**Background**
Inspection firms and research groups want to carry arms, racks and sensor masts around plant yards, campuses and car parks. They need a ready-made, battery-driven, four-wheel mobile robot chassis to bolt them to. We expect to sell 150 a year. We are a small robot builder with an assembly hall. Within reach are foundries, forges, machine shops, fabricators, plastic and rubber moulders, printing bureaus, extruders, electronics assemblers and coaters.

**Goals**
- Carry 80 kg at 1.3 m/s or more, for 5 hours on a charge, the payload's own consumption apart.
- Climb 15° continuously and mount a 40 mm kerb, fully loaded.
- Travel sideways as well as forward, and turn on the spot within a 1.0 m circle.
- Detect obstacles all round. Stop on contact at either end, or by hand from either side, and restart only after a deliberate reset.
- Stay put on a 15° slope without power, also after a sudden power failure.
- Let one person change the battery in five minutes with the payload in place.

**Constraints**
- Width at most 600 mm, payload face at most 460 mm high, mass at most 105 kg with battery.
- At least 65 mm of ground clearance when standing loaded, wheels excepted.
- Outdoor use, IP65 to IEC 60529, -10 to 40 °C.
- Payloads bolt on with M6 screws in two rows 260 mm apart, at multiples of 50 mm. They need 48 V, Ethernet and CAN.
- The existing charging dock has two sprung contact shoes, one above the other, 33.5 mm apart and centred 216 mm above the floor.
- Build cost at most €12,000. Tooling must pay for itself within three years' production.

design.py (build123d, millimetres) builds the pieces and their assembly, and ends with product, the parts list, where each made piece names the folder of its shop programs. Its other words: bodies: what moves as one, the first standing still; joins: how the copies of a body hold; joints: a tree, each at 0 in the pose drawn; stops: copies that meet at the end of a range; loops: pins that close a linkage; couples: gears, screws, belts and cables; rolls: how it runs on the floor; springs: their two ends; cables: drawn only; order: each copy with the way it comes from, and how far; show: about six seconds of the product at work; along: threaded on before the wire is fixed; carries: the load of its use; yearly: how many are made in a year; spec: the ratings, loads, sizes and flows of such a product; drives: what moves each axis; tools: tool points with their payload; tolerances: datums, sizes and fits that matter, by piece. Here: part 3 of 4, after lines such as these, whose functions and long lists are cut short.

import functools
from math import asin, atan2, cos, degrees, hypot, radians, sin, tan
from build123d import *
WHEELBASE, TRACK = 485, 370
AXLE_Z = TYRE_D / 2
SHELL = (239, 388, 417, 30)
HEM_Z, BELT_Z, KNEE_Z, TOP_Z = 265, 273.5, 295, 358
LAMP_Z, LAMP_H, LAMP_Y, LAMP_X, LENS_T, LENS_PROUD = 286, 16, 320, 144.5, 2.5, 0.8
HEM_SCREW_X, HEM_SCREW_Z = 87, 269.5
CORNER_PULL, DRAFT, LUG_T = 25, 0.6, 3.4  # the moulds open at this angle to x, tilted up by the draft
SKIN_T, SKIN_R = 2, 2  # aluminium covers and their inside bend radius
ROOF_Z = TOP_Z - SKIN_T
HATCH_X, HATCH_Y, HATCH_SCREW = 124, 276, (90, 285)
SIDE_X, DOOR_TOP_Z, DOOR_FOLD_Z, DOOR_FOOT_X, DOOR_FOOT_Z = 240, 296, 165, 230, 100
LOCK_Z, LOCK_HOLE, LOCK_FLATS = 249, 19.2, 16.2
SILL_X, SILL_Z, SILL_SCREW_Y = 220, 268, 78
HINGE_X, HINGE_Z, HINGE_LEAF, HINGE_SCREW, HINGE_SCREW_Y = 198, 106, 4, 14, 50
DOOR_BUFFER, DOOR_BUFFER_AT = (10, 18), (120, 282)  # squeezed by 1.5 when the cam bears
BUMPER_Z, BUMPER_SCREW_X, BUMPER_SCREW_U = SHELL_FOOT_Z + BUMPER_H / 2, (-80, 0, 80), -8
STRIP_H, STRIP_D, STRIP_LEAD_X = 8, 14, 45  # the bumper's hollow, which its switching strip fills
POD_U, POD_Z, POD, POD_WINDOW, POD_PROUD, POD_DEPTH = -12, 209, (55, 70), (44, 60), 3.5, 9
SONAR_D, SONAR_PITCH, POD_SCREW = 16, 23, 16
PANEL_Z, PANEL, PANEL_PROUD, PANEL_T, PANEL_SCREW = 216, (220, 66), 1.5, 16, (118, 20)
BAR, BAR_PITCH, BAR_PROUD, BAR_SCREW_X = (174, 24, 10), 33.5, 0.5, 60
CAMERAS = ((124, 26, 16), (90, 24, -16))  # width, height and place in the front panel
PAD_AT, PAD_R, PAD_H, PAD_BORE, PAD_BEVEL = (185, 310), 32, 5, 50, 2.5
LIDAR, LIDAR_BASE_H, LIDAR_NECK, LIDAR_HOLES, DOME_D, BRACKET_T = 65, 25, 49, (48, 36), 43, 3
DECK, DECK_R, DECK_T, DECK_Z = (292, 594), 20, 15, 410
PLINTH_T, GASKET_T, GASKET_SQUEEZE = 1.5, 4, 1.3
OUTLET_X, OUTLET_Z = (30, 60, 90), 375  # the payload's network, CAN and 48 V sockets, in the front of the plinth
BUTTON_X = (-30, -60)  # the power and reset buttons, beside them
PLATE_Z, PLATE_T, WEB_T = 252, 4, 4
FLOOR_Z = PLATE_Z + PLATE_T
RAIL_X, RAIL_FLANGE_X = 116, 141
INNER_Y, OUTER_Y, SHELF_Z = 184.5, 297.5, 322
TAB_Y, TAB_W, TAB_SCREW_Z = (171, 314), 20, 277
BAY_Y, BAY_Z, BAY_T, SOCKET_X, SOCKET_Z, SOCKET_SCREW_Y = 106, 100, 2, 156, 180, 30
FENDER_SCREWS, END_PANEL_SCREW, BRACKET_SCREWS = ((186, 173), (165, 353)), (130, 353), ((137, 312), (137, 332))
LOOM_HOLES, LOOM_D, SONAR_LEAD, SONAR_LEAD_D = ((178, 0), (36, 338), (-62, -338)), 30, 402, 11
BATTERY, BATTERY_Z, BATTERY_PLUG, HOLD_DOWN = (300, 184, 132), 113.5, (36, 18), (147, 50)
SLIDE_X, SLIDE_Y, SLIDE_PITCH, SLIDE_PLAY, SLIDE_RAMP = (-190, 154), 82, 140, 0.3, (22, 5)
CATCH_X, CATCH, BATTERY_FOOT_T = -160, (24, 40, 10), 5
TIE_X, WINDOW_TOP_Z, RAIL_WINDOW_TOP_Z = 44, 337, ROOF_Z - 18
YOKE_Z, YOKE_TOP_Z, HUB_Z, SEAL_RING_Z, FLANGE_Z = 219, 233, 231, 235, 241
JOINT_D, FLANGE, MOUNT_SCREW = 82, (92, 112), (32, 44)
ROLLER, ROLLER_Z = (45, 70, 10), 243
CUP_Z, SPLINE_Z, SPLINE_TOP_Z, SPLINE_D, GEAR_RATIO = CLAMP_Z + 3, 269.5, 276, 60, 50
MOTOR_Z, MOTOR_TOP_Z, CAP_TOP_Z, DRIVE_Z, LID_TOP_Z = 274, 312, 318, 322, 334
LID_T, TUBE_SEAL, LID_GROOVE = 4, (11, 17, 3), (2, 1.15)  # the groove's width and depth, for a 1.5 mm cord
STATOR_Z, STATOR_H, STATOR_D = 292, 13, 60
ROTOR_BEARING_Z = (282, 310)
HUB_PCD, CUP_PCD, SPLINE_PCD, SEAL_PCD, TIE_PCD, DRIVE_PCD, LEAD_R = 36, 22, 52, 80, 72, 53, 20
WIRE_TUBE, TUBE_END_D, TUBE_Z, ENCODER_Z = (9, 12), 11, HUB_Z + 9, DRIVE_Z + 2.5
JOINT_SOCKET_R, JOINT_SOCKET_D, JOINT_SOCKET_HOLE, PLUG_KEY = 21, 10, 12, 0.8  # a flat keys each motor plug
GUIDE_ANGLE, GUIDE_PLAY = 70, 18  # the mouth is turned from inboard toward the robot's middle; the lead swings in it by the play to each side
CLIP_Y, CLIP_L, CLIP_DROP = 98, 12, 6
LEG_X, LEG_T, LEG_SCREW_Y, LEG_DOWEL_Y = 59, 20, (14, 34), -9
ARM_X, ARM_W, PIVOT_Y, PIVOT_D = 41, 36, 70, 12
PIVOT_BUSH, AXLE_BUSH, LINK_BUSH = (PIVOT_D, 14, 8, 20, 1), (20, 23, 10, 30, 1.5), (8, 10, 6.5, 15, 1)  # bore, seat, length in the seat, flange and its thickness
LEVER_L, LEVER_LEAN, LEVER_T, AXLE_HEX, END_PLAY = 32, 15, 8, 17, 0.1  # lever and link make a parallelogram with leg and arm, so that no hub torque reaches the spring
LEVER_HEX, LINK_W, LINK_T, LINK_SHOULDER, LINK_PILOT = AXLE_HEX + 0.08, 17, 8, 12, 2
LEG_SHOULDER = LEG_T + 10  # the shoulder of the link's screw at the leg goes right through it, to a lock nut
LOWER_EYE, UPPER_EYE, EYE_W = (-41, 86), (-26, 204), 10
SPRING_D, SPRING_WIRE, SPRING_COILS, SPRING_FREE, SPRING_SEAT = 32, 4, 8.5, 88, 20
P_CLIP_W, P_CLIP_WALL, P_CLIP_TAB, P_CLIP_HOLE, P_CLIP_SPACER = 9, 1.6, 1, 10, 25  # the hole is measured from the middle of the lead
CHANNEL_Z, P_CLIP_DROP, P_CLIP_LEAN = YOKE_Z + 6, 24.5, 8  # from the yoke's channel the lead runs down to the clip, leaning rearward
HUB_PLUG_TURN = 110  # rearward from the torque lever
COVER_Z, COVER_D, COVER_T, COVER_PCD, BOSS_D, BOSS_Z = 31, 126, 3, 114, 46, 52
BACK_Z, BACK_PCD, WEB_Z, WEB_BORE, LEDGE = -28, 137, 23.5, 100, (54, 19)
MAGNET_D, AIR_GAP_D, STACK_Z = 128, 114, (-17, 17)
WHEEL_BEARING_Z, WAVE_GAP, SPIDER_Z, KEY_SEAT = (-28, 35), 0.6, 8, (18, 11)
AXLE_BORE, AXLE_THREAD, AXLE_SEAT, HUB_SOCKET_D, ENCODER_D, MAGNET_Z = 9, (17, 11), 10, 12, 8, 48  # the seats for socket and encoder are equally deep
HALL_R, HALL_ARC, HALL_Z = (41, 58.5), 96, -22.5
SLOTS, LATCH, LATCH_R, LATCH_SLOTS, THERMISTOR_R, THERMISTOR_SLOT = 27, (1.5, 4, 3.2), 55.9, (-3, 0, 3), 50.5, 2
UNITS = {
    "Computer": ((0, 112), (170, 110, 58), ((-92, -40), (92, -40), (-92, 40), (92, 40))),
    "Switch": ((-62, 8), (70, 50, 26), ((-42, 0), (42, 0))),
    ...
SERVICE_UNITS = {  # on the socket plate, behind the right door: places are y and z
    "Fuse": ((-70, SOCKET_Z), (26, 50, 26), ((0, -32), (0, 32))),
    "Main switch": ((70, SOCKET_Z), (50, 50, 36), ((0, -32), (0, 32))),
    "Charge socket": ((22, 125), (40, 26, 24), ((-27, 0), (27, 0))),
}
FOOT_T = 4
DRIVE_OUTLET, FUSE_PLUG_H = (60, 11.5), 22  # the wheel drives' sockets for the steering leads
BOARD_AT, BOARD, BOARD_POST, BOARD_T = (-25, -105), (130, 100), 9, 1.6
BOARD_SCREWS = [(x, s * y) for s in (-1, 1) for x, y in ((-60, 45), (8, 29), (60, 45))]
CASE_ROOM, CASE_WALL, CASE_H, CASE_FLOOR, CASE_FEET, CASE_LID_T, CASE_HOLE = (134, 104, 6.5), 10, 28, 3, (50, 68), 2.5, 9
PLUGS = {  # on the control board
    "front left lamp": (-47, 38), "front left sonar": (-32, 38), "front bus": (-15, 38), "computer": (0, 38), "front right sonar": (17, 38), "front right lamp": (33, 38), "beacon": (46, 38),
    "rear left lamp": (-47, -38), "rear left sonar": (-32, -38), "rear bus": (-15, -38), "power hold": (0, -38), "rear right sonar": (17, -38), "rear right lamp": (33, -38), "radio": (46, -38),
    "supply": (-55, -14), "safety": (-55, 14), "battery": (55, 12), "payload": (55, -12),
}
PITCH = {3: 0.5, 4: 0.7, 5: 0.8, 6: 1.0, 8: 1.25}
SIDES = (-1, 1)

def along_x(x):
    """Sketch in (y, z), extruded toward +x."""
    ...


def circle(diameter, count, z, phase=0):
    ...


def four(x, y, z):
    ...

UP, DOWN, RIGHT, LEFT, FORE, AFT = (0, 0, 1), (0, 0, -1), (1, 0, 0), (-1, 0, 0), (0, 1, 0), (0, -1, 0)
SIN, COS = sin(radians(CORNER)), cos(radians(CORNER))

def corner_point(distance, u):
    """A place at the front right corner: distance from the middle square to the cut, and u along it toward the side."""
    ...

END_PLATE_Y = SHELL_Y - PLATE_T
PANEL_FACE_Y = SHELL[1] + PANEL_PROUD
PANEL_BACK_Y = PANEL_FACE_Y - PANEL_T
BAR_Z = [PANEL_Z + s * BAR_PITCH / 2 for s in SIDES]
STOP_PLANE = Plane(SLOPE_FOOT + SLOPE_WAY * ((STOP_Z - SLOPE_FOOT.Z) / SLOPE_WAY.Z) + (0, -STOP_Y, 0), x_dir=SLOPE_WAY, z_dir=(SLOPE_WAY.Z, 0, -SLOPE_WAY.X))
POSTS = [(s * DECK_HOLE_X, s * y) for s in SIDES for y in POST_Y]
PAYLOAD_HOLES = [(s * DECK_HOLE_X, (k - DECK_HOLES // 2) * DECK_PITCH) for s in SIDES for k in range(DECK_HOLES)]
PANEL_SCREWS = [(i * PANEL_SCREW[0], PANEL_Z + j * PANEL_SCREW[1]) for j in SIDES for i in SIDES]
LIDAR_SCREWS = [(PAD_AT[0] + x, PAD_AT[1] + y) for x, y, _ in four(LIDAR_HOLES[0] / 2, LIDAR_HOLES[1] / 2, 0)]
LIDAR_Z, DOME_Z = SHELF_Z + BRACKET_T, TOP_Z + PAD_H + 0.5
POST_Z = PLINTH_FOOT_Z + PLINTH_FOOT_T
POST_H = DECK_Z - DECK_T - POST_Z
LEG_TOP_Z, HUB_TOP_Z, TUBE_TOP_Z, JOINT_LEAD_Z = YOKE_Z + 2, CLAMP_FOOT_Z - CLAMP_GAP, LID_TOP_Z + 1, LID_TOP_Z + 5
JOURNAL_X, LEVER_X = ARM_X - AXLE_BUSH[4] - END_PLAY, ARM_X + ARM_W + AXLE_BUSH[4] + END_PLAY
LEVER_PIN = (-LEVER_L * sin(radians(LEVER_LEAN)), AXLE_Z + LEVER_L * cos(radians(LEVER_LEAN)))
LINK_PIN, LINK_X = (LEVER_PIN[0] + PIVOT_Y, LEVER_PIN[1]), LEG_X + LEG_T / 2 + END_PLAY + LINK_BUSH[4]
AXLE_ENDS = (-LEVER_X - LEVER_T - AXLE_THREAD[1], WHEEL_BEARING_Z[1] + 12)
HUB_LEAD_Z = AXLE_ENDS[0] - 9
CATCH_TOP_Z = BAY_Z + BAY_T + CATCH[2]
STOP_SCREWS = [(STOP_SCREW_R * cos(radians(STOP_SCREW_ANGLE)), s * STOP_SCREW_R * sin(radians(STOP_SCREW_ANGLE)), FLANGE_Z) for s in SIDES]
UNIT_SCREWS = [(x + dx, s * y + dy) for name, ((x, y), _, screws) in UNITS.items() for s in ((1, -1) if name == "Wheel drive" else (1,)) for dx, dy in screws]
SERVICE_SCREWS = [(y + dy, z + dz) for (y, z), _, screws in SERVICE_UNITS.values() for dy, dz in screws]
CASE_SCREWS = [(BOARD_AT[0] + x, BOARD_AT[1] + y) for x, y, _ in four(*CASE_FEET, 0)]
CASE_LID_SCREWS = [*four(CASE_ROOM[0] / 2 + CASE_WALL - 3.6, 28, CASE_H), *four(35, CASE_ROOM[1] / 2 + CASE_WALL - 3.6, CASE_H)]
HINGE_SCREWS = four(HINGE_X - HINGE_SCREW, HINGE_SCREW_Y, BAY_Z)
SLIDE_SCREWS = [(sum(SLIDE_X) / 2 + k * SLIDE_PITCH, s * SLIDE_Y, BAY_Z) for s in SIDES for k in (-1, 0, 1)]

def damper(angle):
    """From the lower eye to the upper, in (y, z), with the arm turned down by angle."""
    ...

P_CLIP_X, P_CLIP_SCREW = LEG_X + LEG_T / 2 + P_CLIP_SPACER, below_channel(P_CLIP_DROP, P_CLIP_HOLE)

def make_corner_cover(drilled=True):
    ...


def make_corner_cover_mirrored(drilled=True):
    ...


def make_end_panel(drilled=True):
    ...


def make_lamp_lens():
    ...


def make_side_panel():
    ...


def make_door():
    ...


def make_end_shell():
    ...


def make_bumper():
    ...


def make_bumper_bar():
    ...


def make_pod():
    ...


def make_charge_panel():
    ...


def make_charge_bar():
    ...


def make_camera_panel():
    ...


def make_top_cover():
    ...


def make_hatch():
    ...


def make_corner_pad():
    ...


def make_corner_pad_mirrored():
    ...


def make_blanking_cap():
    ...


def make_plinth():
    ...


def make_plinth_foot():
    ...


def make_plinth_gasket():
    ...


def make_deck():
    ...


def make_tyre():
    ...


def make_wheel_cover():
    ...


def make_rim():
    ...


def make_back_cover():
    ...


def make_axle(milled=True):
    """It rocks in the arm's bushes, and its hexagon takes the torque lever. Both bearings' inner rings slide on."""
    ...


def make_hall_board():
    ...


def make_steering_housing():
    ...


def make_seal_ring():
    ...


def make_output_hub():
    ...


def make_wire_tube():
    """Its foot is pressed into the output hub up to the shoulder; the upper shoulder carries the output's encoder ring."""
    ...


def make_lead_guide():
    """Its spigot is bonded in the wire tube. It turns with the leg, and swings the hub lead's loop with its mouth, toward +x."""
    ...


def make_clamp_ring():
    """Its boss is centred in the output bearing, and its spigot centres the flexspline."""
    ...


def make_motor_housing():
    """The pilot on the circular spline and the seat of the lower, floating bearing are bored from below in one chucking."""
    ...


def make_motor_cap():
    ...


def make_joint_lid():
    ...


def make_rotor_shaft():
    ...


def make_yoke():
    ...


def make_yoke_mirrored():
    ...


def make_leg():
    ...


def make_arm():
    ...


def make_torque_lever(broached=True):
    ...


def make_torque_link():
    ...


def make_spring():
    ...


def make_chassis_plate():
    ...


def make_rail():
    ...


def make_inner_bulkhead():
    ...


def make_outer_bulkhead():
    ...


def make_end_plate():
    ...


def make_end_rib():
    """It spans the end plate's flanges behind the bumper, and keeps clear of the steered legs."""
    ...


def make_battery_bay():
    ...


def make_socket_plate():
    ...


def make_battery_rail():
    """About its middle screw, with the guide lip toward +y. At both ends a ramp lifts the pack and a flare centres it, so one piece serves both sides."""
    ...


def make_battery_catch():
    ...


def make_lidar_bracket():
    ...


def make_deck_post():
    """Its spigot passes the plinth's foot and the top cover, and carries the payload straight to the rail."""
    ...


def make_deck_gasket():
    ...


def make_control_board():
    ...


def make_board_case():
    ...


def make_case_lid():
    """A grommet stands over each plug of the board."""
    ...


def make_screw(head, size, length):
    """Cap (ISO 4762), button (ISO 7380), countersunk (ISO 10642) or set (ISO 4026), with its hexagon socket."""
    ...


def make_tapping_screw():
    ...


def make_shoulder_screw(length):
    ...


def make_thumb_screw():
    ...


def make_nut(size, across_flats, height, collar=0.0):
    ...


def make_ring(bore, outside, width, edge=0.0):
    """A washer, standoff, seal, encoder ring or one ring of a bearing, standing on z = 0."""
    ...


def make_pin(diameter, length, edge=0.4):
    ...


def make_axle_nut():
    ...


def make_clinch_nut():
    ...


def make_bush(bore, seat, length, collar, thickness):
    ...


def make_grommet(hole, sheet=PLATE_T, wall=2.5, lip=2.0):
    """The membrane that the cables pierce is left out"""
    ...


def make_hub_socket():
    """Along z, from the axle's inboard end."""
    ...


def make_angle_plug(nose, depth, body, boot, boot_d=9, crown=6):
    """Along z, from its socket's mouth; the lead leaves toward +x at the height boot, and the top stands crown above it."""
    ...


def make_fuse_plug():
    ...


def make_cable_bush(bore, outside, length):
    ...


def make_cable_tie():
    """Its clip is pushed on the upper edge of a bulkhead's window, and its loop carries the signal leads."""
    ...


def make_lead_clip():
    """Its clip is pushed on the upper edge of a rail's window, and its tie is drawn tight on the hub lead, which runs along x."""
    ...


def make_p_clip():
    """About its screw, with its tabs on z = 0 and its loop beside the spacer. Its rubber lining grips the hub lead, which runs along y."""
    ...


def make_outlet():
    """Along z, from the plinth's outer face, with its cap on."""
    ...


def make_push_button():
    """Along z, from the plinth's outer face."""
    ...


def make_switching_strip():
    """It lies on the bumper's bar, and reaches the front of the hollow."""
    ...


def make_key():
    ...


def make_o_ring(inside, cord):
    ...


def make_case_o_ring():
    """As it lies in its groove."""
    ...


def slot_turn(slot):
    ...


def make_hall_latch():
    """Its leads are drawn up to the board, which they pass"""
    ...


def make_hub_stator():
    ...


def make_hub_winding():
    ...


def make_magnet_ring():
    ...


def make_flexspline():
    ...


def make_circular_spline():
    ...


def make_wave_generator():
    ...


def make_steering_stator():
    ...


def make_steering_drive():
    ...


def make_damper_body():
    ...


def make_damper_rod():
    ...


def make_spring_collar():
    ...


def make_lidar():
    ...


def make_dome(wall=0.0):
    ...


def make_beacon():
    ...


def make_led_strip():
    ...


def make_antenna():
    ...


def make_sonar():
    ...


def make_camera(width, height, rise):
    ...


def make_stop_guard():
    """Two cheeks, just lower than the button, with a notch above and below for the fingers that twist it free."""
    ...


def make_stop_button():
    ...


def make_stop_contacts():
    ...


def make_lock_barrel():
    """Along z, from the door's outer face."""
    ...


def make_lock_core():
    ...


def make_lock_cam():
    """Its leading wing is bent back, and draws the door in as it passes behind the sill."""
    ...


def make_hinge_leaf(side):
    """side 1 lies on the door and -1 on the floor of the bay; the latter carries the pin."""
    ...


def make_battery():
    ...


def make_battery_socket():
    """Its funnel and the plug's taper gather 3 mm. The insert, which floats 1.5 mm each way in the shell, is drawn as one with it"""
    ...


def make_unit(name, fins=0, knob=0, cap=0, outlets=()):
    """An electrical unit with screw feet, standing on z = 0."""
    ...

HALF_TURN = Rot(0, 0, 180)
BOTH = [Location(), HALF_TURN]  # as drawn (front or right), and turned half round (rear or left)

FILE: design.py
MODULES = [Pos(i * TRACK / 2, j * WHEELBASE / 2) * Rot(0, 0, 180 * (i > 0)) for j in (1, -1) for i in SIDES]
HANDS = [1, -1, 1, -1]  # the right legs are mirrored, so that all four arms trail
MIDDLES = [-1, 1, 1, -1]  # the way along each module's y to the robot's middle
GUIDES = [module * Rot(0, 0, middle * GUIDE_ANGLE) for module, middle in zip(MODULES, MIDDLES)]
LEGS = [module if hand > 0 else module * Pos(2 * LEG_X, 0) * HALF_TURN for module, hand in zip(MODULES, HANDS)]
WHEELS = [module * Plane((0, 0, AXLE_Z), x_dir=(0, hand, 0), z_dir=LEFT).location for module, hand in zip(MODULES, HANDS)]
AXLES = [module * Plane((0, 0, AXLE_Z), x_dir=(0, hand * LEVER_PIN[0], LEVER_PIN[1] - AXLE_Z), z_dir=LEFT).location for module, hand in zip(MODULES, HANDS)]  # x along the torque lever
LINKS = [module * Plane((LINK_X, hand * LEVER_PIN[0], LEVER_PIN[1]), x_dir=(0, hand, 0), z_dir=RIGHT).location for module, hand in zip(MODULES, HANDS)]
HUB_PLUGS = [axle * Rot(0, 0, -hand * HUB_PLUG_TURN) for axle, hand in zip(AXLES, HANDS)]  # x along the plug's boot
P_CLIPS = [module * Plane((P_CLIP_X, hand * P_CLIP_SCREW[0], P_CLIP_SCREW[1]), x_dir=(0, -hand, tan(radians(P_CLIP_LEAN))), z_dir=RIGHT).location for module, hand in zip(MODULES, HANDS)]

STRUTS = [leg * Plane((LEG_X, *LOWER_EYE), x_dir=RIGHT, z_dir=(0, damper(0).X, damper(0).Y)).location for leg in LEGS]
OUTLETS, BUTTONS = ([Plane((x, DECK[1] / 2, OUTLET_Z), z_dir=FORE).location for x in xs] for xs in (OUTLET_X, BUTTON_X))
CASE = Pos(*BOARD_AT, FLOOR_Z)
CASE_TOP, DRIVE_TOP_Z = CASE_H + CASE_LID_T, FLOOR_Z + UNITS["Wheel drive"][1][2]
DRIVE_OUTLETS = [(s * DRIVE_OUTLET[0], DRIVE_OUTLET[1]) for s in SIDES]
FUSE_PLUGS = [(i * DRIVE_OUTLET[0], j * (UNITS["Wheel drive"][0][1] + DRIVE_OUTLET[1]), DRIVE_TOP_Z) for j in (1, -1) for i in SIDES]
LOCK = Plane((SIDE_X, 0, LOCK_Z), x_dir=UP, z_dir=RIGHT).location
QUADRANTS = [(1, 1), (-1, -1), (-1, 1), (1, -1)]  # signs of x and y of the four corner covers
PODS = [Plane((i * x, j * y, POD_Z), x_dir=(-j * COS, i * SIN, 0), z_dir=(i * SIN, j * COS, 0)).location for x, y in [corner_point(SHELL[2], POD_U)] for i, j in QUADRANTS]


def upside_down(z):
    return Pos(0, 0, 2 * z) * Rot(0, 180, 0)


def facing(points, way):
    return [Plane(point, z_dir=way).location for point in points]


def up(z):
    return [Pos(0, 0, z)]


def placed(piece, frames, places=(Location(),)):
    return [frame * place * piece for frame in frames for place in places]


def handed(piece, way, points):
    """Copies at points of a left module, and at their mirror images in a right one."""
    return [module * place * piece for module, hand in zip(MODULES, HANDS) for place in facing([(x, hand * y, z) for x, y, z in points], way)]


if __name__ == "__main__":
    STOPS, LOCKS = ([turn * place for turn in BOTH] for place in (STOP_PLANE.location, LOCK))
    LAMPS = [*BOTH, *[turn * upside_down(LAMP_Z) for turn in BOTH]]
    LIDARS = [turn * Pos(-PAD_AT[0], PAD_AT[1], LIDAR_Z) for turn in BOTH]
    unit = {name: Pos(*place, FLOOR_Z) for name, (place, _, _) in UNITS.items()}
    unit |= {name: along_x(SOCKET_X + WEB_T).location * Pos(*place) for name, (place, _, _) in SERVICE_UNITS.items()}
    bumper_x, bumper_y = corner_point(SHELL[2] - SKIN_T, BUMPER_SCREW_U)
    leg_face = LEG_X - LEG_T / 2
    terminals = [(s * BAR_SCREW_X, -PANEL_BACK_Y, z) for z in BAR_Z for s in SIDES]
    m4x6, m4x8, m4x10, m4x12 = (make_screw("button", 4, length) for length in (6, 8, 10, 12))
    tapping = make_tapping_screw()
    assembly = Compound(children=[
        make_chassis_plate(),  # Chassis plate-1
        *placed(make_rail(), BOTH),  # Rail
        *placed(make_inner_bulkhead(), BOTH),  # Inner bulkhead
        *placed(make_outer_bulkhead(), BOTH),  # Outer bulkhead
        *placed(make_end_plate(), BOTH),  # End plate
        *placed(make_end_rib(), BOTH),  # End rib
        make_battery_bay(),  # Battery bay-1
        make_socket_plate(),  # Socket plate-1
        Pos(CATCH_X, 0, BAY_Z + BAY_T) * make_battery_catch(),  # Battery catch-1
        *placed(make_clinch_nut(), facing([(x, y, ROOF_Z - WEB_T) for x, y in POSTS], DOWN)),  # Clinch nut
        *placed(make_grommet(LOOM_D), [Pos(x, y, PLATE_Z) for x, y in LOOM_HOLES]),  # Loom grommet
        *placed(make_grommet(SONAR_LEAD_D), [Pos(i * x, j * y, PLATE_Z) for x, y in [corner_point(SONAR_LEAD, POD_U)] for i, j in QUADRANTS]),  # Sonar grommet
        *placed(make_cable_tie(), BOTH, [Pos(s * TIE_X, y + WEB_T / 2, WINDOW_TOP_Z) for y in (INNER_Y, OUTER_Y) for s in SIDES]),  # Cable tie
        *placed(make_lead_clip(), BOTH, [Pos(RAIL_X + WEB_T / 2, s * CLIP_Y, RAIL_WINDOW_TOP_Z) for s in SIDES]),  # Lead clip
        # steering joints
        *placed(make_steering_housing(), MODULES),  # Steering housing
        *placed(make_screw("cap", 6, 14), MODULES, facing(four(*MOUNT_SCREW, FLOOR_Z), UP)),  # Module screw
        *placed(make_screw("cap", 5, 10), MODULES, facing(STOP_SCREWS, DOWN)),  # Stop screw
        *placed(make_ring(ROLLER[0], 57, ROLLER[2], 0.4), MODULES, up(ROLLER_Z)),  # Output bearing inner ring
        *placed(make_ring(57.1, ROLLER[1], ROLLER[2], 0.4), MODULES, up(ROLLER_Z)),  # Output bearing outer ring
        *placed(make_seal_ring(), MODULES),  # Seal ring
        *placed(make_ring(50, 62, 5, 0.4), MODULES, up(SEAL_RING_Z)),  # Steering seal
        *placed(make_screw("countersunk", 4, 12), MODULES, facing(circle(SEAL_PCD, 6, SEAL_RING_Z), DOWN)),  # Seal ring screw
        *placed(make_output_hub(), MODULES),  # Output hub
        *placed(make_wire_tube(), MODULES),  # Wire tube
        *placed(make_lead_guide(), GUIDES),  # Lead guide
        *placed(make_ring(6, WIRE_TUBE[0] + 0.6, 10), MODULES, up(TUBE_Z + 1)),  # Tube plug
        *placed(make_clamp_ring(), MODULES),  # Clamp ring
        *placed(make_flexspline(), MODULES),  # Flexspline
        *placed(make_screw("cap", 4, 16), MODULES, facing(circle(CUP_PCD, 6, CUP_Z + 3), UP)),  # Flexspline screw
        *placed(make_circular_spline(), MODULES),  # Circular spline
        *placed(make_screw("cap", 3, 12), MODULES, facing(circle(SPLINE_PCD, 6, SPLINE_TOP_Z), UP)),  # Spline screw
        *placed(make_wave_generator(), MODULES),  # Wave generator
        *placed(make_rotor_shaft(), MODULES),  # Rotor shaft
        *placed(make_ring(17, 19.9, 5, 0.3), MODULES, [Pos(0, 0, z) for z in ROTOR_BEARING_Z]),  # Rotor bearing inner ring
        *placed(make_ring(20.3, 26, 5, 0.3), MODULES, [Pos(0, 0, z) for z in ROTOR_BEARING_Z]),  # Rotor bearing outer ring
        *placed(make_ring(19, 36.8, STATOR_H + 2, 0.3), MODULES, up(STATOR_Z - 1)),  # Steering rotor
        *placed(make_steering_stator(), MODULES),  # Steering stator
        *placed(make_motor_housing(), MODULES),  # Motor housing
        *placed(make_motor_cap(), MODULES),  # Motor cap
        *placed(make_cable_bush(3.6, 4.9, 8), MODULES, [Pos(-LEAD_R, 0, CAP_TOP_Z)]),  # Lead bush
        *placed(make_ring(16, 21.5, 3), MODULES, up(CAP_TOP_Z)),  # Motor encoder ring
        *placed(make_steering_drive(), MODULES, up(DRIVE_Z)),  # Steering drive
        *placed(make_screw("button", 3, 6), MODULES, facing(circle(DRIVE_PCD, 3, DRIVE_Z + 1.6, 60), UP)),  # Drive screw
        *placed(make_ring(TUBE_END_D + 0.03, 23, 3), MODULES, up(ENCODER_Z)),  # Output encoder ring
        *placed(make_joint_lid(), MODULES),  # Joint lid
        *placed(make_o_ring(STATOR_D, 1.5), MODULES, up(CAP_TOP_Z - LID_GROOVE[1] + 0.75)),  # Lid O-ring
        *placed(make_ring(*TUBE_SEAL, 0.3), MODULES, up(LID_TOP_Z - TUBE_SEAL[2])),  # Tube seal
        *placed(make_ring(JOINT_SOCKET_D - 0.3, JOINT_SOCKET_HOLE + 0.4, LID_T), MODULES, [Pos(JOINT_SOCKET_R, 0, LID_TOP_Z - LID_T)]),  # Socket seal
        *placed(make_angle_plug(JOINT_SOCKET_D - 2, 7, 13, JOINT_LEAD_Z - LID_TOP_Z - 1, 7.5, 4.5), MODULES, [Pos(JOINT_SOCKET_R, 0, LID_TOP_Z + 1)]),  # Steering plug
        *placed(make_screw("cap", 4, 55), MODULES, facing(circle(TIE_PCD, 4, CAP_TOP_Z + 2, 45), UP)),  # Tie screw
        # legs and suspension
        *placed(make_yoke(), MODULES[::2]),  # Yoke
        *placed(make_yoke_mirrored(), MODULES[1::2]),  # Mirrored yoke
        *placed(make_screw("cap", 6, 16), MODULES, facing(circle(HUB_PCD, 4, YOKE_Z + 6.5, 45), DOWN)),  # Yoke screw
        *handed(make_pin(4, 12), UP, [(-HUB_PCD / 2, 0, HUB_Z - 6), (LEG_X, LEG_DOWEL_Y, LEG_TOP_Z - 6)]),  # Dowel
        *placed(make_leg(), LEGS),  # Leg
        *placed(make_screw("cap", 8, 20), LEGS, facing([(LEG_X, y, YOKE_TOP_Z - 5.5) for y in LEG_SCREW_Y], UP)),  # Leg screw
        *placed(make_bush(*PIVOT_BUSH), LEGS, [Plane((LEG_X + s * LEG_T / 2, PIVOT_Y, AXLE_Z), z_dir=(s, 0, 0)).location for s in SIDES]),  # Pivot bush
        *placed(make_arm(), LEGS),  # Arm
        *placed(make_bush(*AXLE_BUSH), LEGS, [Plane((LEG_X + s * ARM_W / 2, 0, AXLE_Z), z_dir=(s, 0, 0)).location for s in SIDES]),  # Axle bush
        *placed(make_pin(PIVOT_D + 0.01, ARM_W, 0.8), LEGS, facing([(ARM_X, PIVOT_Y, AXLE_Z)], RIGHT)),  # Pivot pin
        *placed(make_damper_body(), STRUTS),  # Damper body
        *placed(make_damper_rod(), STRUTS),  # Damper rod
        *placed(make_spring(), STRUTS, up(SPRING_SEAT)),  # Spring
        *placed(make_spring_collar(), STRUTS, [Pos(0, 0, SPRING_SEAT - z) for z in (0, 3)]),  # Spring collar
        *handed(make_shoulder_screw(LEG_T), RIGHT, [(leg_face + LEG_T, *eye) for eye in (LOWER_EYE, UPPER_EYE)]),  # Damper screw
        *handed(make_nut(6, 10, 5.2, 1.8), LEFT, [(leg_face, *eye) for eye in (LOWER_EYE, UPPER_EYE)]),  # Damper nut
        *placed(make_torque_lever(), AXLES, up(-LEVER_X - LEVER_T)),  # Torque lever
        *placed(make_torque_link(), LINKS),  # Torque link
        *placed(make_bush(*LINK_BUSH), LINKS, facing([(x, 0, 0) for x in (0, PIVOT_Y)], DOWN)),  # Link bush
        *handed(make_shoulder_screw(LINK_SHOULDER), LEFT, [(LEVER_X + LINK_PILOT - LINK_SHOULDER, *LEVER_PIN)]),  # Lever screw
        *handed(make_shoulder_screw(LEG_SHOULDER), RIGHT, [(leg_face + LEG_SHOULDER, *LINK_PIN)]),  # Link screw
        *handed(make_nut(6, 10, 5.2, 1.8), LEFT, [(leg_face, *LINK_PIN)]),  # Link nut
        *placed(make_ring(4.3, 8, P_CLIP_SPACER), P_CLIPS, up(-P_CLIP_SPACER)),  # P-clip spacer
        *placed(make_p_clip(), P_CLIPS),  # P-clip
        *placed(make_screw("button", 4, 35), P_CLIPS, up(P_CLIP_TAB)),  # P-clip screw
        # hub wheels
        *placed(make_axle(), AXLES),  # Axle
        *placed(make_key(), AXLES, [Pos(KEY_SEAT[1] - 3.5, 0, KEY_SEAT[0])]),  # Key
        *placed(make_axle_nut(), AXLES, facing([(0, 0, -LEVER_X - LEVER_T)], DOWN)),  # Axle nut
        *placed(make_hub_socket(), HUB_PLUGS, [Pos(0, 0, AXLE_ENDS[0]) * Rot(180, 0, 0)]),  # Hub socket
        *placed(make_angle_plug(HUB_SOCKET_D - 2.4, 7, 14, AXLE_ENDS[0] - 1 - HUB_LEAD_Z), HUB_PLUGS, [Pos(0, 0, AXLE_ENDS[0] - 1) * Rot(180, 0, 0)]),  # Hub plug
        *placed(make_pin(ENCODER_D, AXLE_SEAT), AXLES, up(AXLE_ENDS[1] - AXLE_SEAT)),  # Wheel encoder
        *placed(make_pin(6, 2.5, 0.2), WHEELS, up(MAGNET_Z)),  # Encoder magnet
        *placed(make_hub_stator(), AXLES),  # Hub stator
        *placed(make_hub_winding(), AXLES),  # Hub winding
        *placed(make_hall_board(), AXLES, [Pos(0, 0, HALL_Z) * Rot(180, 0, 0)]),  # Hall board
        *placed(make_hall_latch(), AXLES, [slot_turn(slot) for slot in LATCH_SLOTS]),  # Hall latch
        *placed(make_pin(2.4, 12, 0.3), AXLES, [slot_turn(THERMISTOR_SLOT) * Pos(THERMISTOR_R, 0, HALL_Z)]),  # Winding thermistor
        *placed(make_magnet_ring(), WHEELS),  # Hub rotor
        *placed(make_rim(), WHEELS),  # Rim
        *placed(make_back_cover(), WHEELS),  # Back cover
        *placed(make_o_ring(MAGNET_D - 4, 2), WHEELS, up(BACK_Z + 3.7)),  # Back O-ring
        *placed(m4x10, WHEELS, facing(circle(BACK_PCD, 6, BACK_Z - COVER_T), DOWN)),  # Back cover screw
        *placed(make_ring(25, 32, 12, 0.3), WHEELS, up(WHEEL_BEARING_Z[0])),  # Back bearing inner ring
        *placed(make_ring(32.4, 47, 12, 0.3), WHEELS, up(WHEEL_BEARING_Z[0])),  # Back bearing outer ring
        *placed(make_ring(17, 24.4, 12, 0.3), WHEELS, up(WHEEL_BEARING_Z[1])),  # Cover bearing inner ring
        *placed(make_ring(24.8, 40, 12, 0.3), WHEELS, up(WHEEL_BEARING_Z[1])),  # Cover bearing outer ring
        *placed(make_ring(17.2, 23, WAVE_GAP + 0.2), WHEELS, up(WHEEL_BEARING_Z[1] - WAVE_GAP - 0.2)),  # Wave washer
        *placed(make_ring(25, 40, 7, 0.4), WHEELS, up(-37)),  # Axle seal
        *placed(make_wheel_cover(), WHEELS),  # Wheel cover
        *placed(make_o_ring(WEB_BORE - 4, 2), WHEELS, up(COVER_Z - 3.7)),  # Cover O-ring
        *placed(make_screw("cap", 4, 10), WHEELS, facing(circle(COVER_PCD, 6, COVER_Z + COVER_T, 30), UP)),  # Wheel screw
        *placed(make_tyre(), WHEELS),  # Tyre
        # battery and electrics
        *placed(make_battery_rail(), [Pos(sum(SLIDE_X) / 2, s * SLIDE_Y, BAY_Z + BAY_T) * turn for s, turn in zip((1, -1), BOTH)]),  # Battery rail
        *placed(m4x12, facing(SLIDE_SCREWS, DOWN)),  # Rail screw
        make_battery(),  # Battery-1
        Pos(CATCH_X, 0, CATCH_TOP_Z + BATTERY_FOOT_T) * make_thumb_screw(),  # Battery screw-1
        *placed(make_screw("cap", 6, 10), facing([(HOLD_DOWN[0], s * HOLD_DOWN[1], FLOOR_Z) for s in SIDES], UP)),  # Hold-down screw
        make_battery_socket(),  # Battery socket-1
        *placed(m4x8, facing([(SOCKET_X + WEB_T + FOOT_T, s * SOCKET_SCREW_Y, SOCKET_Z) for s in SIDES], RIGHT)),  # Socket screw
        unit["Computer"] * make_unit("Computer", 18),  # Computer-1
        unit["Switch"] * make_unit("Switch"),  # Ethernet switch-1
        unit["Inertial unit"] * make_unit("Inertial unit"),  # Inertial unit-1
        unit["Converter"] * make_unit("Converter", 7),  # Converter-1
        unit["Safety relay"] * make_unit("Safety relay"),  # Safety relay-1
        unit["Fuse"] * make_unit("Fuse"),  # Main fuse-1
        unit["Main switch"] * make_unit("Main switch", knob=40),  # Main switch-1
        unit["Charge socket"] * make_unit("Charge socket", cap=20),  # Charge socket-1
        *placed(m4x8, facing([(SOCKET_X + WEB_T + FOOT_T, y, z) for y, z in SERVICE_SCREWS], RIGHT)),  # Service screw
        unit["Contactor"] * make_unit("Contactor"),  # Contactor-1
        unit["Bus block"] * make_unit("Bus block"),  # Distribution block-1
        unit["Charge relay"] * make_unit("Charge relay"),  # Charge relay-1
        unit["Charge diode"] * make_unit("Charge diode"),  # Charge diode-1
        unit["Brake chopper"] * make_unit("Brake chopper", 5),  # Brake chopper-1
        unit["Receiver"] * make_unit("Receiver"),  # Radio receiver-1
        *placed(make_unit("Wheel drive", 9, outlets=DRIVE_OUTLETS), BOTH, [unit["Wheel drive"]]),  # Wheel drive
        *placed(make_fuse_plug(), facing(FUSE_PLUGS, UP)),  # Steering fuse
        *placed(m4x8, facing([(x, y, FLOOR_Z + FOOT_T) for x, y in UNIT_SCREWS + CASE_SCREWS], UP)),  # Unit screw
        CASE * make_board_case(),  # Board case-1
        CASE * Pos(0, 0, BOARD_POST) * make_control_board(),  # Control board-1
        *placed(make_screw("button", 3, 6), [CASE], facing([(x, y, BOARD_POST + BOARD_T) for x, y in BOARD_SCREWS], UP)),  # Board screw
        CASE * Pos(0, 0, CASE_H - LID_GROOVE[1] + 0.75) * make_case_o_ring(),  # Case O-ring-1
        CASE * make_case_lid(),  # Case lid-1
        *placed(make_grommet(CASE_HOLE, CASE_LID_T, 2, 1.2), [CASE], [Pos(x, y, CASE_H) for x, y in PLUGS.values()]),  # Case grommet
        *placed(make_screw("button", 3, 10), [CASE], facing([(x, y, CASE_TOP) for x, y, _ in CASE_LID_SCREWS], UP)),  # Case screw
        # ends
        HALF_TURN * make_charge_panel(),  # Charge panel-1
        *placed(make_charge_bar(), [Pos(0, BAR[2] - BAR_PROUD - PANEL_FACE_Y, z) * Rot(-90, 0, 0) for z in BAR_Z]),  # Charging bar
        *placed(make_ring(4.3, 6, PANEL_T - BAR[2] + BAR_PROUD), facing(terminals, AFT)),  # Terminal sleeve
        *placed(m4x12, facing(terminals, FORE)),  # Terminal screw
        make_camera_panel(),  # Camera panel-1
        make_camera(*CAMERAS[0]),  # Stereo camera-1
        make_camera(*CAMERAS[1]),  # Depth camera-1
        *placed(tapping, facing([(s * (width / 2 + 6), PANEL_BACK_Y - 3, PANEL_Z + rise) for width, _, rise in CAMERAS for s in SIDES], AFT)),  # Camera screw
        *placed(m4x12, BOTH, facing([(x, PANEL_BACK_Y, z) for x, z in PANEL_SCREWS], AFT)),  # Panel screw
        *placed(make_end_shell(), BOTH),  # End shell
        *placed(m4x6, BOTH, [Plane((s * SHELL[0], y, TAB_SCREW_Z), z_dir=(s, 0, 0)).location for s in SIDES for y in TAB_Y]),  # Shell screw
        *placed(make_bumper(), BOTH),  # Bumper
        *placed(make_bumper_bar(), BOTH),  # Bumper bar
        *placed(make_switching_strip(), BOTH),  # Bumper switch
        *placed(make_cable_bush(3.6, 4.9, 8), BOTH, facing([(STRIP_LEAD_X, END_PLATE_Y, BUMPER_Z)], AFT)),  # Bumper lead bush
        *placed(m4x10, BOTH, facing([(x, END_PLATE_Y, BUMPER_Z) for x in BUMPER_SCREW_X], AFT)),  # Bumper screw
        *placed(m4x6, BOTH, [Plane((s * bumper_x, bumper_y, BUMPER_Z), z_dir=(-s * SIN, -COS, 0)).location for s in SIDES]),  # Bumper end screw
        *placed(make_pod(), PODS),  # Sensor pod
        *placed(make_sonar(), PODS),  # Ultrasonic sensor
        *placed(tapping, PODS, facing([(s * POD_SCREW, 0, -POD_DEPTH - 3) for s in SIDES], DOWN)),  # Sensor screw
        # pale covers
        *placed(make_corner_cover(), BOTH),  # Corner cover
        *placed(make_corner_cover_mirrored(), BOTH),  # Mirrored corner cover
        *placed(make_lamp_lens(), LAMPS),  # Lamp lens
        *placed(make_led_strip(), LAMPS),  # LED strip
        *placed(make_end_panel(), BOTH),  # End panel
        *placed(make_antenna(), BOTH),  # Antenna
        *placed(m4x8, facing([(i * x, j * y, SHELF_Z + LUG_T + 0.05) for i, j in QUADRANTS for x, y in (*FENDER_SCREWS, END_PANEL_SCREW)], UP)),  # Cover screw
        *placed(make_screw("cap", 3, 10), BOTH, facing([(s * HEM_SCREW_X, SHELL[1] + 3, HEM_SCREW_Z) for s in SIDES], FORE)),  # Hem screw
        *placed(make_side_panel(), BOTH),  # Side panel
        *placed(m4x6, BOTH, facing([(SILL_X + SKIN_T, s * SILL_SCREW_Y, TAB_SCREW_Z) for s in SIDES], RIGHT)),  # Sill screw
        *placed(make_stop_guard(), STOPS),  # Stop guard
        *placed(make_stop_button(), STOPS),  # Emergency stop button
        *placed(make_stop_contacts(), STOPS),  # Stop contact block
        *placed(make_door(), BOTH),  # Door
        *placed(make_hinge_leaf(-1), BOTH),  # Hinge fixed leaf
        *placed(make_hinge_leaf(1), BOTH),  # Hinge door leaf
        *placed(m4x6, BOTH, facing([(HINGE_X + HINGE_SCREW, s * HINGE_SCREW_Y, DOOR_FOOT_Z) for s in SIDES], DOWN)),  # Door screw
        *placed(m4x6, facing(HINGE_SCREWS, DOWN)),  # Hinge screw
        *placed(make_lock_barrel(), LOCKS),  # Lock barrel
        *placed(make_lock_core(), LOCKS),  # Lock core
        *placed(make_nut(19, 22, 4), LOCKS, facing([(0, 0, -SKIN_T)], DOWN)),  # Lock nut
        *placed(make_lock_cam(), LOCKS),  # Lock cam
        *placed(m4x6, LOCKS, facing([(0, 0, -22.5)], DOWN)),  # Cam screw
        *placed(make_pin(*DOOR_BUFFER, 1), BOTH, facing([(SIDE_X - SKIN_T, s * DOOR_BUFFER_AT[0], DOOR_BUFFER_AT[1]) for s in SIDES], LEFT)),  # Door buffer
        # roof
        *placed(make_lidar_bracket(), BOTH),  # Lidar bracket
        *placed(make_lidar(), LIDARS),  # Lidar
        *placed(make_dome(), LIDARS, up(DOME_Z - LIDAR_Z)),  # Lidar window
        *placed(make_ring(LIDAR_NECK, LIDAR_NECK + 12, 8), LIDARS, up(LIDAR_BASE_H)),  # Lidar seal
        *placed(make_screw("countersunk", 3, 8), BOTH, facing([(-x, y, SHELF_Z) for x, y in LIDAR_SCREWS], DOWN)),  # Lidar screw
        *placed(m4x8, BOTH, facing([(-x, y, LIDAR_Z) for x, y in BRACKET_SCREWS], UP)),  # Bracket screw
        *placed(make_top_cover(), BOTH),  # Top cover
        *placed(make_corner_pad(), BOTH, [Pos(*PAD_AT, TOP_Z)]),  # Corner pad
        *placed(make_corner_pad_mirrored(), BOTH, [Pos(-PAD_AT[0], PAD_AT[1], TOP_Z)]),  # Lidar pad
        Pos(*PAD_AT, TOP_Z) * make_beacon(),  # Beacon-1
        Pos(*PAD_AT, DOME_Z) * make_dome(1.5),  # Beacon dome-1
        HALF_TURN * Pos(*PAD_AT, TOP_Z) * make_blanking_cap(),  # Blanking cap-1
        *placed(make_hatch(), BOTH),  # Hatch
        *placed(m4x6, facing(four(*HATCH_SCREW, TOP_Z), UP)),  # Hatch screw
        make_plinth(),  # Plinth-1

        make_plinth_foot(),  # Plinth foot-1
        make_plinth_gasket(),  # Plinth gasket-1
        *placed(make_outlet(), OUTLETS),  # Payload socket
        BUTTONS[0] * make_push_button(),  # Power button-1
        BUTTONS[1] * make_push_button(),  # Reset button-1
        *placed(make_nut(16, 19, 3), OUTLETS + BUTTONS, facing([(0, 0, -PLINTH_T)], DOWN)),  # Socket nut
        *placed(make_deck_post(), [Pos(x, y, POST_Z) for x, y in POSTS]),  # Deck post
        make_deck_gasket(),  # Deck gasket-1
        make_deck(),  # Deck-1
        *placed(make_screw("cap", 5, 20), facing([(x, y, DECK_Z - 5.2) for x, y in POSTS], UP)),  # Deck screw
        *placed(make_screw("set", 6, 8), facing([(x, y, DECK_Z - 0.2) for x, y in PAYLOAD_HOLES], UP)),  # Blanking screw
    ])


# ======================================================================== the product

ALUMINIUM, SHEET, STEEL = "aluminium 6061-T6", "aluminium 5052-H32", "mild steel S235"
PALE, BLACK, DARK, ANODISED = "#dcdedb paint", "#262626 paint", "#404040 paint", "black anodised aluminium"


def made(material, finish, *names):
    return {name: {"folder": name.lower().replace(" ", "_"), "material": material, "finish": finish} for name in names}


def standard(designation, *names, **more):
    return {name: {"bought": designation, **more} for name in names}


def stainless(designation, *names):
    """A2-70 fasteners. Machine screws are locked by a nylon patch, which doesn't crack the plastic covers."""
    return standard(designation, *names, finish="stainless steel")


def high_tensile(designation, *names):
    """Class 10.9 in zinc flake, set to torque with thread lock."""
    return standard(designation, *names, finish="zinc steel")


def bought(designation, finish, grams, material=None, **more):
    return {"bought": designation, "finish": finish, "grams": grams, **({"material": material} if material else {}), **more}


def thread(size, start, end, male=False, pitch=None):
    return {"male": male, "d": size, "pitch": pitch or PITCH[size], "from": list(start), "to": list(end)}


def hinge_threads(side):
    return [thread(4, *[(HINGE_X + side * HINGE_SCREW, s * HINGE_SCREW_Y, BAY_Z + BAY_T + z) for z in (0, HINGE_LEAF)]) for s in SIDES]


def shoulder_screw(length, grams):
    return bought(f"shoulder screw ISO 7379 8 x {length}, M6, with thread lock", "blackened steel", grams, threads=[thread(6, (0, 0, -length), (0, 0, -length - 11), True)])


GEAR = "strain wave reducer, size 17, 50:1, hollow"
STEERING_MOTOR = "frameless servo motor 60 x 13, 48 V 100 W, 0.6 N m"
HUB_MOTOR = "frameless outer-rotor hub motor 128 x 34, 48 V 350 W, 27 slots, 30 poles"
OUTPUT_BEARING, SMALL_BUSH = "crossed roller bearing RB4510, 45 x 70 x 10", "flanged cable bush 3.6 x 5 x 8"
DAMPER = "oil damper 126 x 30 with spring seat, bump rubber and top-out stop"
LOCK_UNIT, HINGE = "quarter-turn cam lock 19 mm with detent, IP65", "stainless torque hinge 130 x 44, 1.5 N m, with a stop at 90 degrees"  # the hinge's stop and the lock's detent aren't drawn
LIDAR_UNIT, BEACON = "360 degree dome lidar 65 x 65 x 60, 24 V 6.5 W, Ethernet", "LED status beacon 50 mm, 24 V 1 W"

pieces = {
    **made(STEEL, BLACK, "Chassis plate", "Rail", "Inner bulkhead", "Outer bulkhead", "End plate", "End rib", "Battery bay", "Socket plate", "Battery catch"),
    **made(STEEL, "zinc steel", "Bumper bar", "Torque link"),
    **made("steel C45", "zinc steel", "Torque lever"),
    **made(ALUMINIUM, ANODISED, "Steering housing", "Seal ring", "Motor housing", "Motor cap", "Joint lid", "Yoke", "Mirrored yoke", "Leg", "Arm", "Board case"),
    **made(ALUMINIUM, "aluminium", "Rim", "Wheel cover", "Back cover"),
    **made(ALUMINIUM, "#4e4e4e paint", "Deck"),
    **made("alloy steel 42CrMo4", "zinc steel", "Axle", "Output hub"),
    **made("alloy steel 42CrMo4", "blackened steel", "Clamp ring"),
    **made("steel C45", "blackened steel", "Rotor shaft"),
    **made("free-cutting steel 11SMnPb30", "zinc steel", "Deck post"),
    **made("stainless steel 304", "stainless steel", "Wire tube"),
    **made("spring steel", "#b02018 paint", "Spring"),
    **made(SHEET, PALE, "Side panel", "Door"),
    **made(SHEET, DARK, "Top cover", "Hatch", "End shell"),
    **made(SHEET, BLACK, "Plinth", "Plinth foot"),
    **made(SHEET, "aluminium", "Lidar bracket", "Case lid"),
    **made("PC-ABS", PALE, "Corner cover", "Mirrored corner cover", "End panel"),
    **made("ASA", "#303030 plastic", "Sensor pod"),
    **made("PA12", "#303030 paint", "Corner pad", "Lidar pad", "Blanking cap"),
    **made("PA12", "white plastic", "Lead guide"),
    **made("acetal (POM)", "#303030 plastic", "Charge panel", "Camera panel"),
    **made("acrylic", "white plastic", "Lamp lens"),
    **made("acetal (POM)", "white plastic", "Battery rail"),
    **made("rubber EPDM", "black rubber", "Bumper"),
    **made("foam", "black rubber", "Deck gasket", "Plinth gasket"),
    **made("copper", "nickel", "Charging bar"),
    **made("FR4", "#1c6b3a plastic", "Control board", "Hall board"),
    **standard("CLINCH M6", "Clinch nut"),
    **stainless("ISO7040 M6", "Damper nut", "Link nut"),
    **stainless("ISO4762 M3x10", "Hem screw"),
    **standard("ISO4762 M3x12", "Spline screw"),  # the reducer's screws are class 12.9, with thread lock
    **standard("ISO4762 M4x16", "Flexspline screw"),
    **stainless("ISO4762 M4x10", "Wheel screw"),
    **high_tensile("ISO4762 M4x55", "Tie screw"),
    **high_tensile("ISO4762 M5x10", "Stop screw"),
    **standard("ISO4762 M5x20", "Deck screw", finish="#4e4e4e paint"),
    **high_tensile("ISO4762 M6x14", "Module screw"),
    **high_tensile("ISO4762 M6x16", "Yoke screw"),
    **high_tensile("ISO4762 M8x20", "Leg screw"),
    **stainless("ISO7380 M3x6", "Drive screw", "Board screw"),
    **stainless("ISO7380 M3x10", "Case screw"),
    **stainless("ISO7380 M4x6", "Shell screw", "Bumper end screw", "Sill screw", "Cam screw", "Door screw", "Hinge screw", "Hatch screw"),
    **stainless("ISO7380 M4x8", "Service screw", "Socket screw", "Unit screw", "Bracket screw", "Cover screw"),
    **stainless("ISO7380 M4x10", "Bumper screw", "Back cover screw"),
    **stainless("ISO7380 M4x12", "Terminal screw", "Panel screw", "Rail screw"),
    **stainless("ISO7380 M4x35", "P-clip screw"),
    **stainless("ISO10642 M3x8", "Lidar screw"),
    **stainless("ISO10642 M4x12", "Seal ring screw"),
    **standard("ISO4026 M6x8", "Blanking screw", finish="#4e4e4e paint"),
    **stainless("TAPPING 2.9x9.5", "Camera screw", "Sensor screw"),
    **standard("ISO2338 4x12", "Dowel"),
    **standard("MAGNET 6x2.5", "Encoder magnet"),  # magnetised across its diameter
    **standard("BEARING 6803", "Rotor bearing inner ring", "Rotor bearing outer ring"),
    **standard("BEARING 6005", "Back bearing inner ring", "Back bearing outer ring"),  # both wheel bearings have C3 clearance
    **standard("BEARING 6203", "Cover bearing inner ring", "Cover bearing outer ring"),
    "Cover O-ring": bought("ORING 96x2", "black rubber", 1.2, "rubber NBR"),
    "Back O-ring": bought("ORING 124x2", "black rubber", 1.5, "rubber NBR"),
    "Lid O-ring": bought("ORING 60x1.5", "black rubber", 0.4, "rubber NBR"),
    "Case O-ring": bought("nitrile O-ring, 148 bore, 1.5 cord", "black rubber", 1, "rubber NBR"),
    "Pivot pin": bought("hardened and ground stainless dowel pin ISO 8734 C1, 12 m6 x 36", "stainless steel", 32, "stainless steel 420"),
    "Output bearing inner ring": bought(OUTPUT_BEARING, "steel", 65),
    "Output bearing outer ring": bought(OUTPUT_BEARING, "steel", 85),
    "Steering seal": bought("shaft lip seal 50 x 62 x 5", "black rubber", 9, "rubber NBR"),
    "Axle seal": bought("shaft lip seal 25 x 40 x 7", "black rubber", 8, "rubber NBR"),
    "Tube seal": bought("shaft lip seal 11 x 17 x 3", "black rubber", 1, "rubber NBR"),
    "Socket seal": bought("sleeve seal 10 x 4 for a 12 mm hole", "black rubber", 0.2, "rubber EPDM"),
    "Lidar seal": bought("self-adhesive foam ring 49 x 61 x 8", "black rubber", 1.5, "foam"),
    "Tube plug": bought("slit cable seal 6 x 10 for a 9 mm bore", "black rubber", 0.5, "rubber EPDM"),
    "Hub socket": bought("sealed motor socket 12 mm, three poles of 40 A peak and eight signal poles, IP67", "black plastic", 4),
    "Hub plug": bought("keyed push-in angle plug, moulded on the motor lead, three poles of 40 A peak and eight signal poles, IP67", "black plastic", 8),
    "Steering plug": bought("low keyed push-in angle plug, moulded on the steering lead, 48 V 10 A and CAN, IP67", "black plastic", 6),
    "Steering fuse": bought("sealed M12 plug for 48 V and CAN, with a fuse of 7.5 A 58 V", "black plastic", 12, threads=[thread(12, (0, 0, 0), (0, 0, -8), True, 1)]),
    "Axle nut": bought("self-locking shaft nut GUK M17 x 1 with nylon insert", "zinc steel", 22, threads=[thread(AXLE_THREAD[0], (0, 0, 0), (0, 0, 8.7), False, 1)]),
    "Wave washer": bought("wave spring washer 17.2 x 23 x 0.25, 1.4 free", "steel", 0.4, "spring steel", flexible=True),
    "Wheel encoder": bought("on-axis magnetic encoder 8 x 10, 4096 counts a turn, 5 V", "black plastic", 1.5),
    "Hall latch": bought("Hall latch DRV5013, TO-92, 5 V", "black plastic", 0.1),
    "Winding thermistor": bought("NTC thermistor 10k B3950, 2.4 x 12 probe, 200 C", "black plastic", 0.1),
    "Flexspline": bought(GEAR, "steel", 30),
    "Circular spline": bought(GEAR, "steel", 65),
    "Wave generator": bought(GEAR, "steel", 55),
    "Steering stator": bought(STEERING_MOTOR, "copper", 175),
    "Steering rotor": bought(STEERING_MOTOR, "blackened steel", 80),
    "Motor encoder ring": bought("magnetic encoder ring 16 x 21.5 x 3", "blackened steel", 3),
    "Output encoder ring": bought("absolute magnetic encoder ring 11 x 23 x 3", "blackened steel", 5),
    "Steering drive": bought("ring servo driver board 48 V 10 A, CAN, with two encoder heads and a sealed socket", "#1c6b3a plastic", 22),
    "Hub stator": bought(HUB_MOTOR, "steel", 1150),
    "Hub winding": bought(HUB_MOTOR, "copper", 620),
    "Hub rotor": bought(HUB_MOTOR, "blackened steel", 620),
    "Tyre": bought("solid rubber tyre 200 x 66 with two beads, stretch fit on a 146 rim", "#2a2a2a rubber", 930, "rubber NR"),
    "Key": bought("parallel key DIN 6885 A 6 x 6 x 16", "steel", 4, "steel C45"),
    "Pivot bush": bought("flanged plain bearing bush 12 x 14 x 9, steel-backed PTFE", "steel", 4, "steel DC01"),
    "Axle bush": bought("flanged plain bearing bush 20 x 23 x 11.5, steel-backed PTFE", "steel", 12, "steel DC01"),
    "Link bush": bought("flanged plain bearing bush 8 x 10 x 7.5, steel-backed PTFE", "steel", 2, "steel DC01"),
    "Damper body": bought(DAMPER, "aluminium", 75, threads=[thread(22, (0, 0, 13.5), (0, 0, 40), True, 1)]),
    "Damper rod": bought(DAMPER, "chrome", 45),
    "Spring collar": bought("spring preload ring nut M22 x 1", "aluminium", 5, ALUMINIUM, threads=[thread(22, (0, 0, -3), (0, 0, 0), False, 1)]),
    "Damper screw": shoulder_screw(LEG_T, 15),
    "Lever screw": shoulder_screw(LINK_SHOULDER, 12),
    "Link screw": shoulder_screw(LEG_SHOULDER, 19),
    "Hold-down screw": bought("nylon socket cap screw M6 x 10", "white plastic", 0.8, "PA6", threads=[thread(6, (0, 0, 0), (0, 0, -10), True)]),
    "Lead bush": bought(SMALL_BUSH, "white plastic", 0.2, "PA6"),
    "Bumper lead bush": bought(SMALL_BUSH, "white plastic", 0.2, "PA6"),
    "Case grommet": bought("membrane grommet for a 9 mm hole, IP67", "black rubber", 0.4, "rubber EPDM"),
    "Loom grommet": bought("membrane grommet for a 30 mm hole", "black rubber", 3, "rubber EPDM"),
    "Sonar grommet": bought("membrane grommet for an 11 mm hole", "black rubber", 1, "rubber EPDM"),
    "Cable tie": bought("cable tie on an edge clip for 4 mm sheet", "black plastic", 1.5, "PA6"),
    "Lead clip": bought("cable tie with a saddle, on an edge clip for 4 mm sheet", "black plastic", 2, "PA6"),
    "P-clip": bought("rubber-lined P-clip DIN 3016 for a 6 mm cable, band 9, hole 4.3", "stainless steel", 2),
    "P-clip spacer": bought("plain aluminium spacer 4.3 x 8 x 25", "aluminium", 2.4, ALUMINIUM),
    "Battery": bought("LiFePO4 battery pack 48 V 24 Ah with BMS protection and thermistor, IP65", "#30343a paint", 13000),
    "Battery socket": bought("blind-mate battery socket 80 A with floating insert and signal pins, IP65", "black plastic", 70),
    "Battery screw": bought("knurled thumb screw DIN 464 M6 x 12 with a nylon patch", "stainless steel", 28, "stainless steel 304", threads=[thread(6, (0, 0, 0), (0, 0, -12), True)]),
    "Door buffer": bought("self-adhesive foam buffer 10 x 18", "black rubber", 0.3, "foam"),
    "Terminal sleeve": bought("plain brass spacer 4.3 x 6 x 6.5", "brass", 0.7, "brass C360"),
    "Payload socket": bought("M12 panel socket with cap, M16 x 1.5 mounting, IP67", "nickel", 18, threads=[thread(16, (0, 0, 0), (0, 0, -9), True, 1.5)]),
    "Power button": bought("latching push button 16 mm, two poles, 60 V 1 A, IP67", "stainless steel", 14, threads=[thread(16, (0, 0, 0), (0, 0, -9), True, 1.5)]),
    "Reset button": bought("push button 16 mm, NO, 24 V 1 A, IP67", "#2858b0 plastic", 14, threads=[thread(16, (0, 0, 0), (0, 0, -9), True, 1.5)]),
    "Socket nut": bought("panel nut M16 x 1.5", "nickel", 3, threads=[thread(16, (0, 0, 0), (0, 0, 3), False, 1.5)]),
    "Computer": bought("fanless navigation computer with Wi-Fi and ignition input, 24 V 40 W, IP65", "#30343a paint", 1300),
    "Antenna": bought("self-adhesive flat antenna 2.4 and 5 GHz with coaxial lead", "black plastic", 3),
    "Ethernet switch": bought("five-port Ethernet switch with 24 V feed, 3 W, IP65", "#30343a paint", 150),
    "Inertial unit": bought("inertial sensor with fixed USB lead, 5 V 0.5 W, IP67", "#c86414 paint", 45),
    "Converter": bought("potted isolated DC converter 48 V to 24 V, 240 W, with remote on/off, IP67", "aluminium", 550),
    "Safety relay": bought("two-channel safety relay with two edge inputs, monitored reset and 1.5 s off-delay, 24 V 2 W, IP65", "#e0b010 plastic", 180),
    "Main fuse": bought("sealed fuse holder with fuse 60 A 80 V", "black plastic", 60),
    "Main switch": bought("rotary battery isolator switch 100 A 60 V, IP66", "#c0281e plastic", 140),
    "Contactor": bought("sealed DC contactor 100 A with precharge and feedback contact, coil 24 V 4 W", "black plastic", 250),
    "Distribution block": bought("three-pole distribution block 100 A with branch fuses, IP65", "#70747a plastic", 220),
    "Charge relay": bought("sealed two-pole DC charge relay 40 A 80 V, polarised coil 48 V 2 W", "black plastic", 70),
    "Charge diode": bought("potted ideal-diode module 40 A 100 V, IP67", "aluminium", 90),
    "Charge socket": bought("shrouded charger socket 60 V with cap and a fuse of 15 A, IP65", "black plastic", 45),
    "Brake chopper": bought("brake chopper 56 V with resistor 3.3 ohm and thermal switch, 950 W peak, IP65", "aluminium", 300),
    "Radio receiver": bought("remote-control receiver 2.4 GHz, serial, with failsafe, 5 V 0.3 W, IP67", "black plastic", 25),
    "Bumper switch": bought("safety switching strip 8 x 10, NO, with 8k2 end resistor, 24 V, IP67", "black rubber", 35, "rubber EPDM"),
    "Wheel drive": bought("two-channel hub servo driver 48 V, 15 A rated, 40 A peak, CAN, with encoder and quick-stop inputs, IP65", "#30343a paint", 520, threads=[thread(12, (*p, DRIVE_TOP_Z - FLOOR_Z), (*p, DRIVE_TOP_Z - FLOOR_Z - 9), False, 1) for p in DRIVE_OUTLETS]),
    "Stereo camera": bought("stereo camera, USB, 5 V 3 W, IP65", "#101418 plastic", 135),
    "Depth camera": bought("depth camera, USB, 5 V 3 W, IP65", "#101418 plastic", 100),
    "Ultrasonic sensor": bought("waterproof ultrasonic sensor with two transducers, 5 V 0.1 W", "#343434 plastic", 25),
    "LED strip": bought("flexible white LED strip 24 V 2 W, IP67", "white plastic", 4),
    "Lidar": bought(LIDAR_UNIT, "aluminium", 245, threads=[thread(3, p, (*p[:2], 7)) for p in four(LIDAR_HOLES[0] / 2, LIDAR_HOLES[1] / 2, 0)]),
    "Lidar window": bought(LIDAR_UNIT, "#1e3630 plastic", 20),
    "Beacon": bought(BEACON, "aluminium", 35),
    "Beacon dome": bought(BEACON, "clear", 5, "PC"),
    "Stop guard": bought("stop button guard 45 mm for a 22 mm hole", "#f0b410 plastic", 12, "PA6"),
    "Emergency stop button": bought("emergency stop mushroom button 22 mm, twist release, IP65", "#c0281e plastic", 20, threads=[thread(22, (0, 0, 0), (0, 0, -12), True, 1.5)]),
    "Stop contact block": bought("sealed stop contact block, two NC, 24 V 3 A, IP67, with ring nut", "black plastic", 25, threads=[thread(22, (0, 0, -SKIN_T), (0, 0, -13), False, 1.5)]),
    "Hinge fixed leaf": bought(HINGE, "stainless steel", 80, threads=hinge_threads(-1)),
    "Hinge door leaf": bought(HINGE, "stainless steel", 70, threads=hinge_threads(1)),
    "Lock barrel": bought(LOCK_UNIT, "#d4d6d4 paint", 25, threads=[thread(19, (0, 0, 0), (0, 0, -19.5), True, 1)]),
    "Lock core": bought(LOCK_UNIT, "#d4d6d4 paint", 22, threads=[thread(4, (0, 0, -22.4), (0, 0, -14.4))]),
    "Lock nut": bought("lock barrel nut M19 x 1", "zinc steel", 4, threads=[thread(19, (0, 0, 0), (0, 0, 4), False, 1)]),
    "Lock cam": bought("lock cam 27 mm with lead-in and 6 mm square", "zinc steel", 8),
}
pieces["Axle"]["threads"] = [thread(AXLE_THREAD[0], (0, 0, AXLE_ENDS[0]), (0, 0, -LEVER_X - LEVER_T - 1.5), True, 1)]
pieces["Battery catch"]["threads"] = [thread(6, (0, 0, 0), (0, 0, CATCH[2]))]
pieces["Deck post"]["threads"] = [thread(6, (0, 0, ROOF_Z - POST_Z - 2), (0, 0, ROOF_Z - POST_Z - 10), True), thread(5, (0, 0, POST_H), (0, 0, POST_H - 12))]


def copies(name, k=0, count=1):
    """The copies of a piece in the k-th of several like places that have count each."""
    return [f"{name}-{k * count + n + 1}" for n in range(count)]


def each(k, *names):
    """The k-th copy of each piece; the yokes of the right side are the mirrored ones."""
    return [f"{'Mirrored yoke' if k % 2 else name}-{k // 2 + 1}" if name == "Yoke" else f"{name}-{k + 1}" for name in names]


def joined(k, *rows):
    return [[*each(k, a, b), how] for a, b, how in rows]


def at(frame, point):
    return [round(v, 3) for v in (frame * Pos(*point)).position]


def toward(frame, way):
    return [round(b - a, 4) for a, b in zip(frame.position, (frame * Pos(*way)).position)]


def put(names, way=UP, travel=30, frame=Location()):
    return {"put": names, "from": toward(frame, way), "travel": travel}


def group(name, steps, way, travel, frame=Location()):
    return [{"group": name, "steps": steps}, put(["@" + name], way, travel, frame)]


bodies = {"frame": ["Chassis plate-1"]}
joints, stops, loops, couples, springs, drives, joins = [], [], [], [], [], [], []
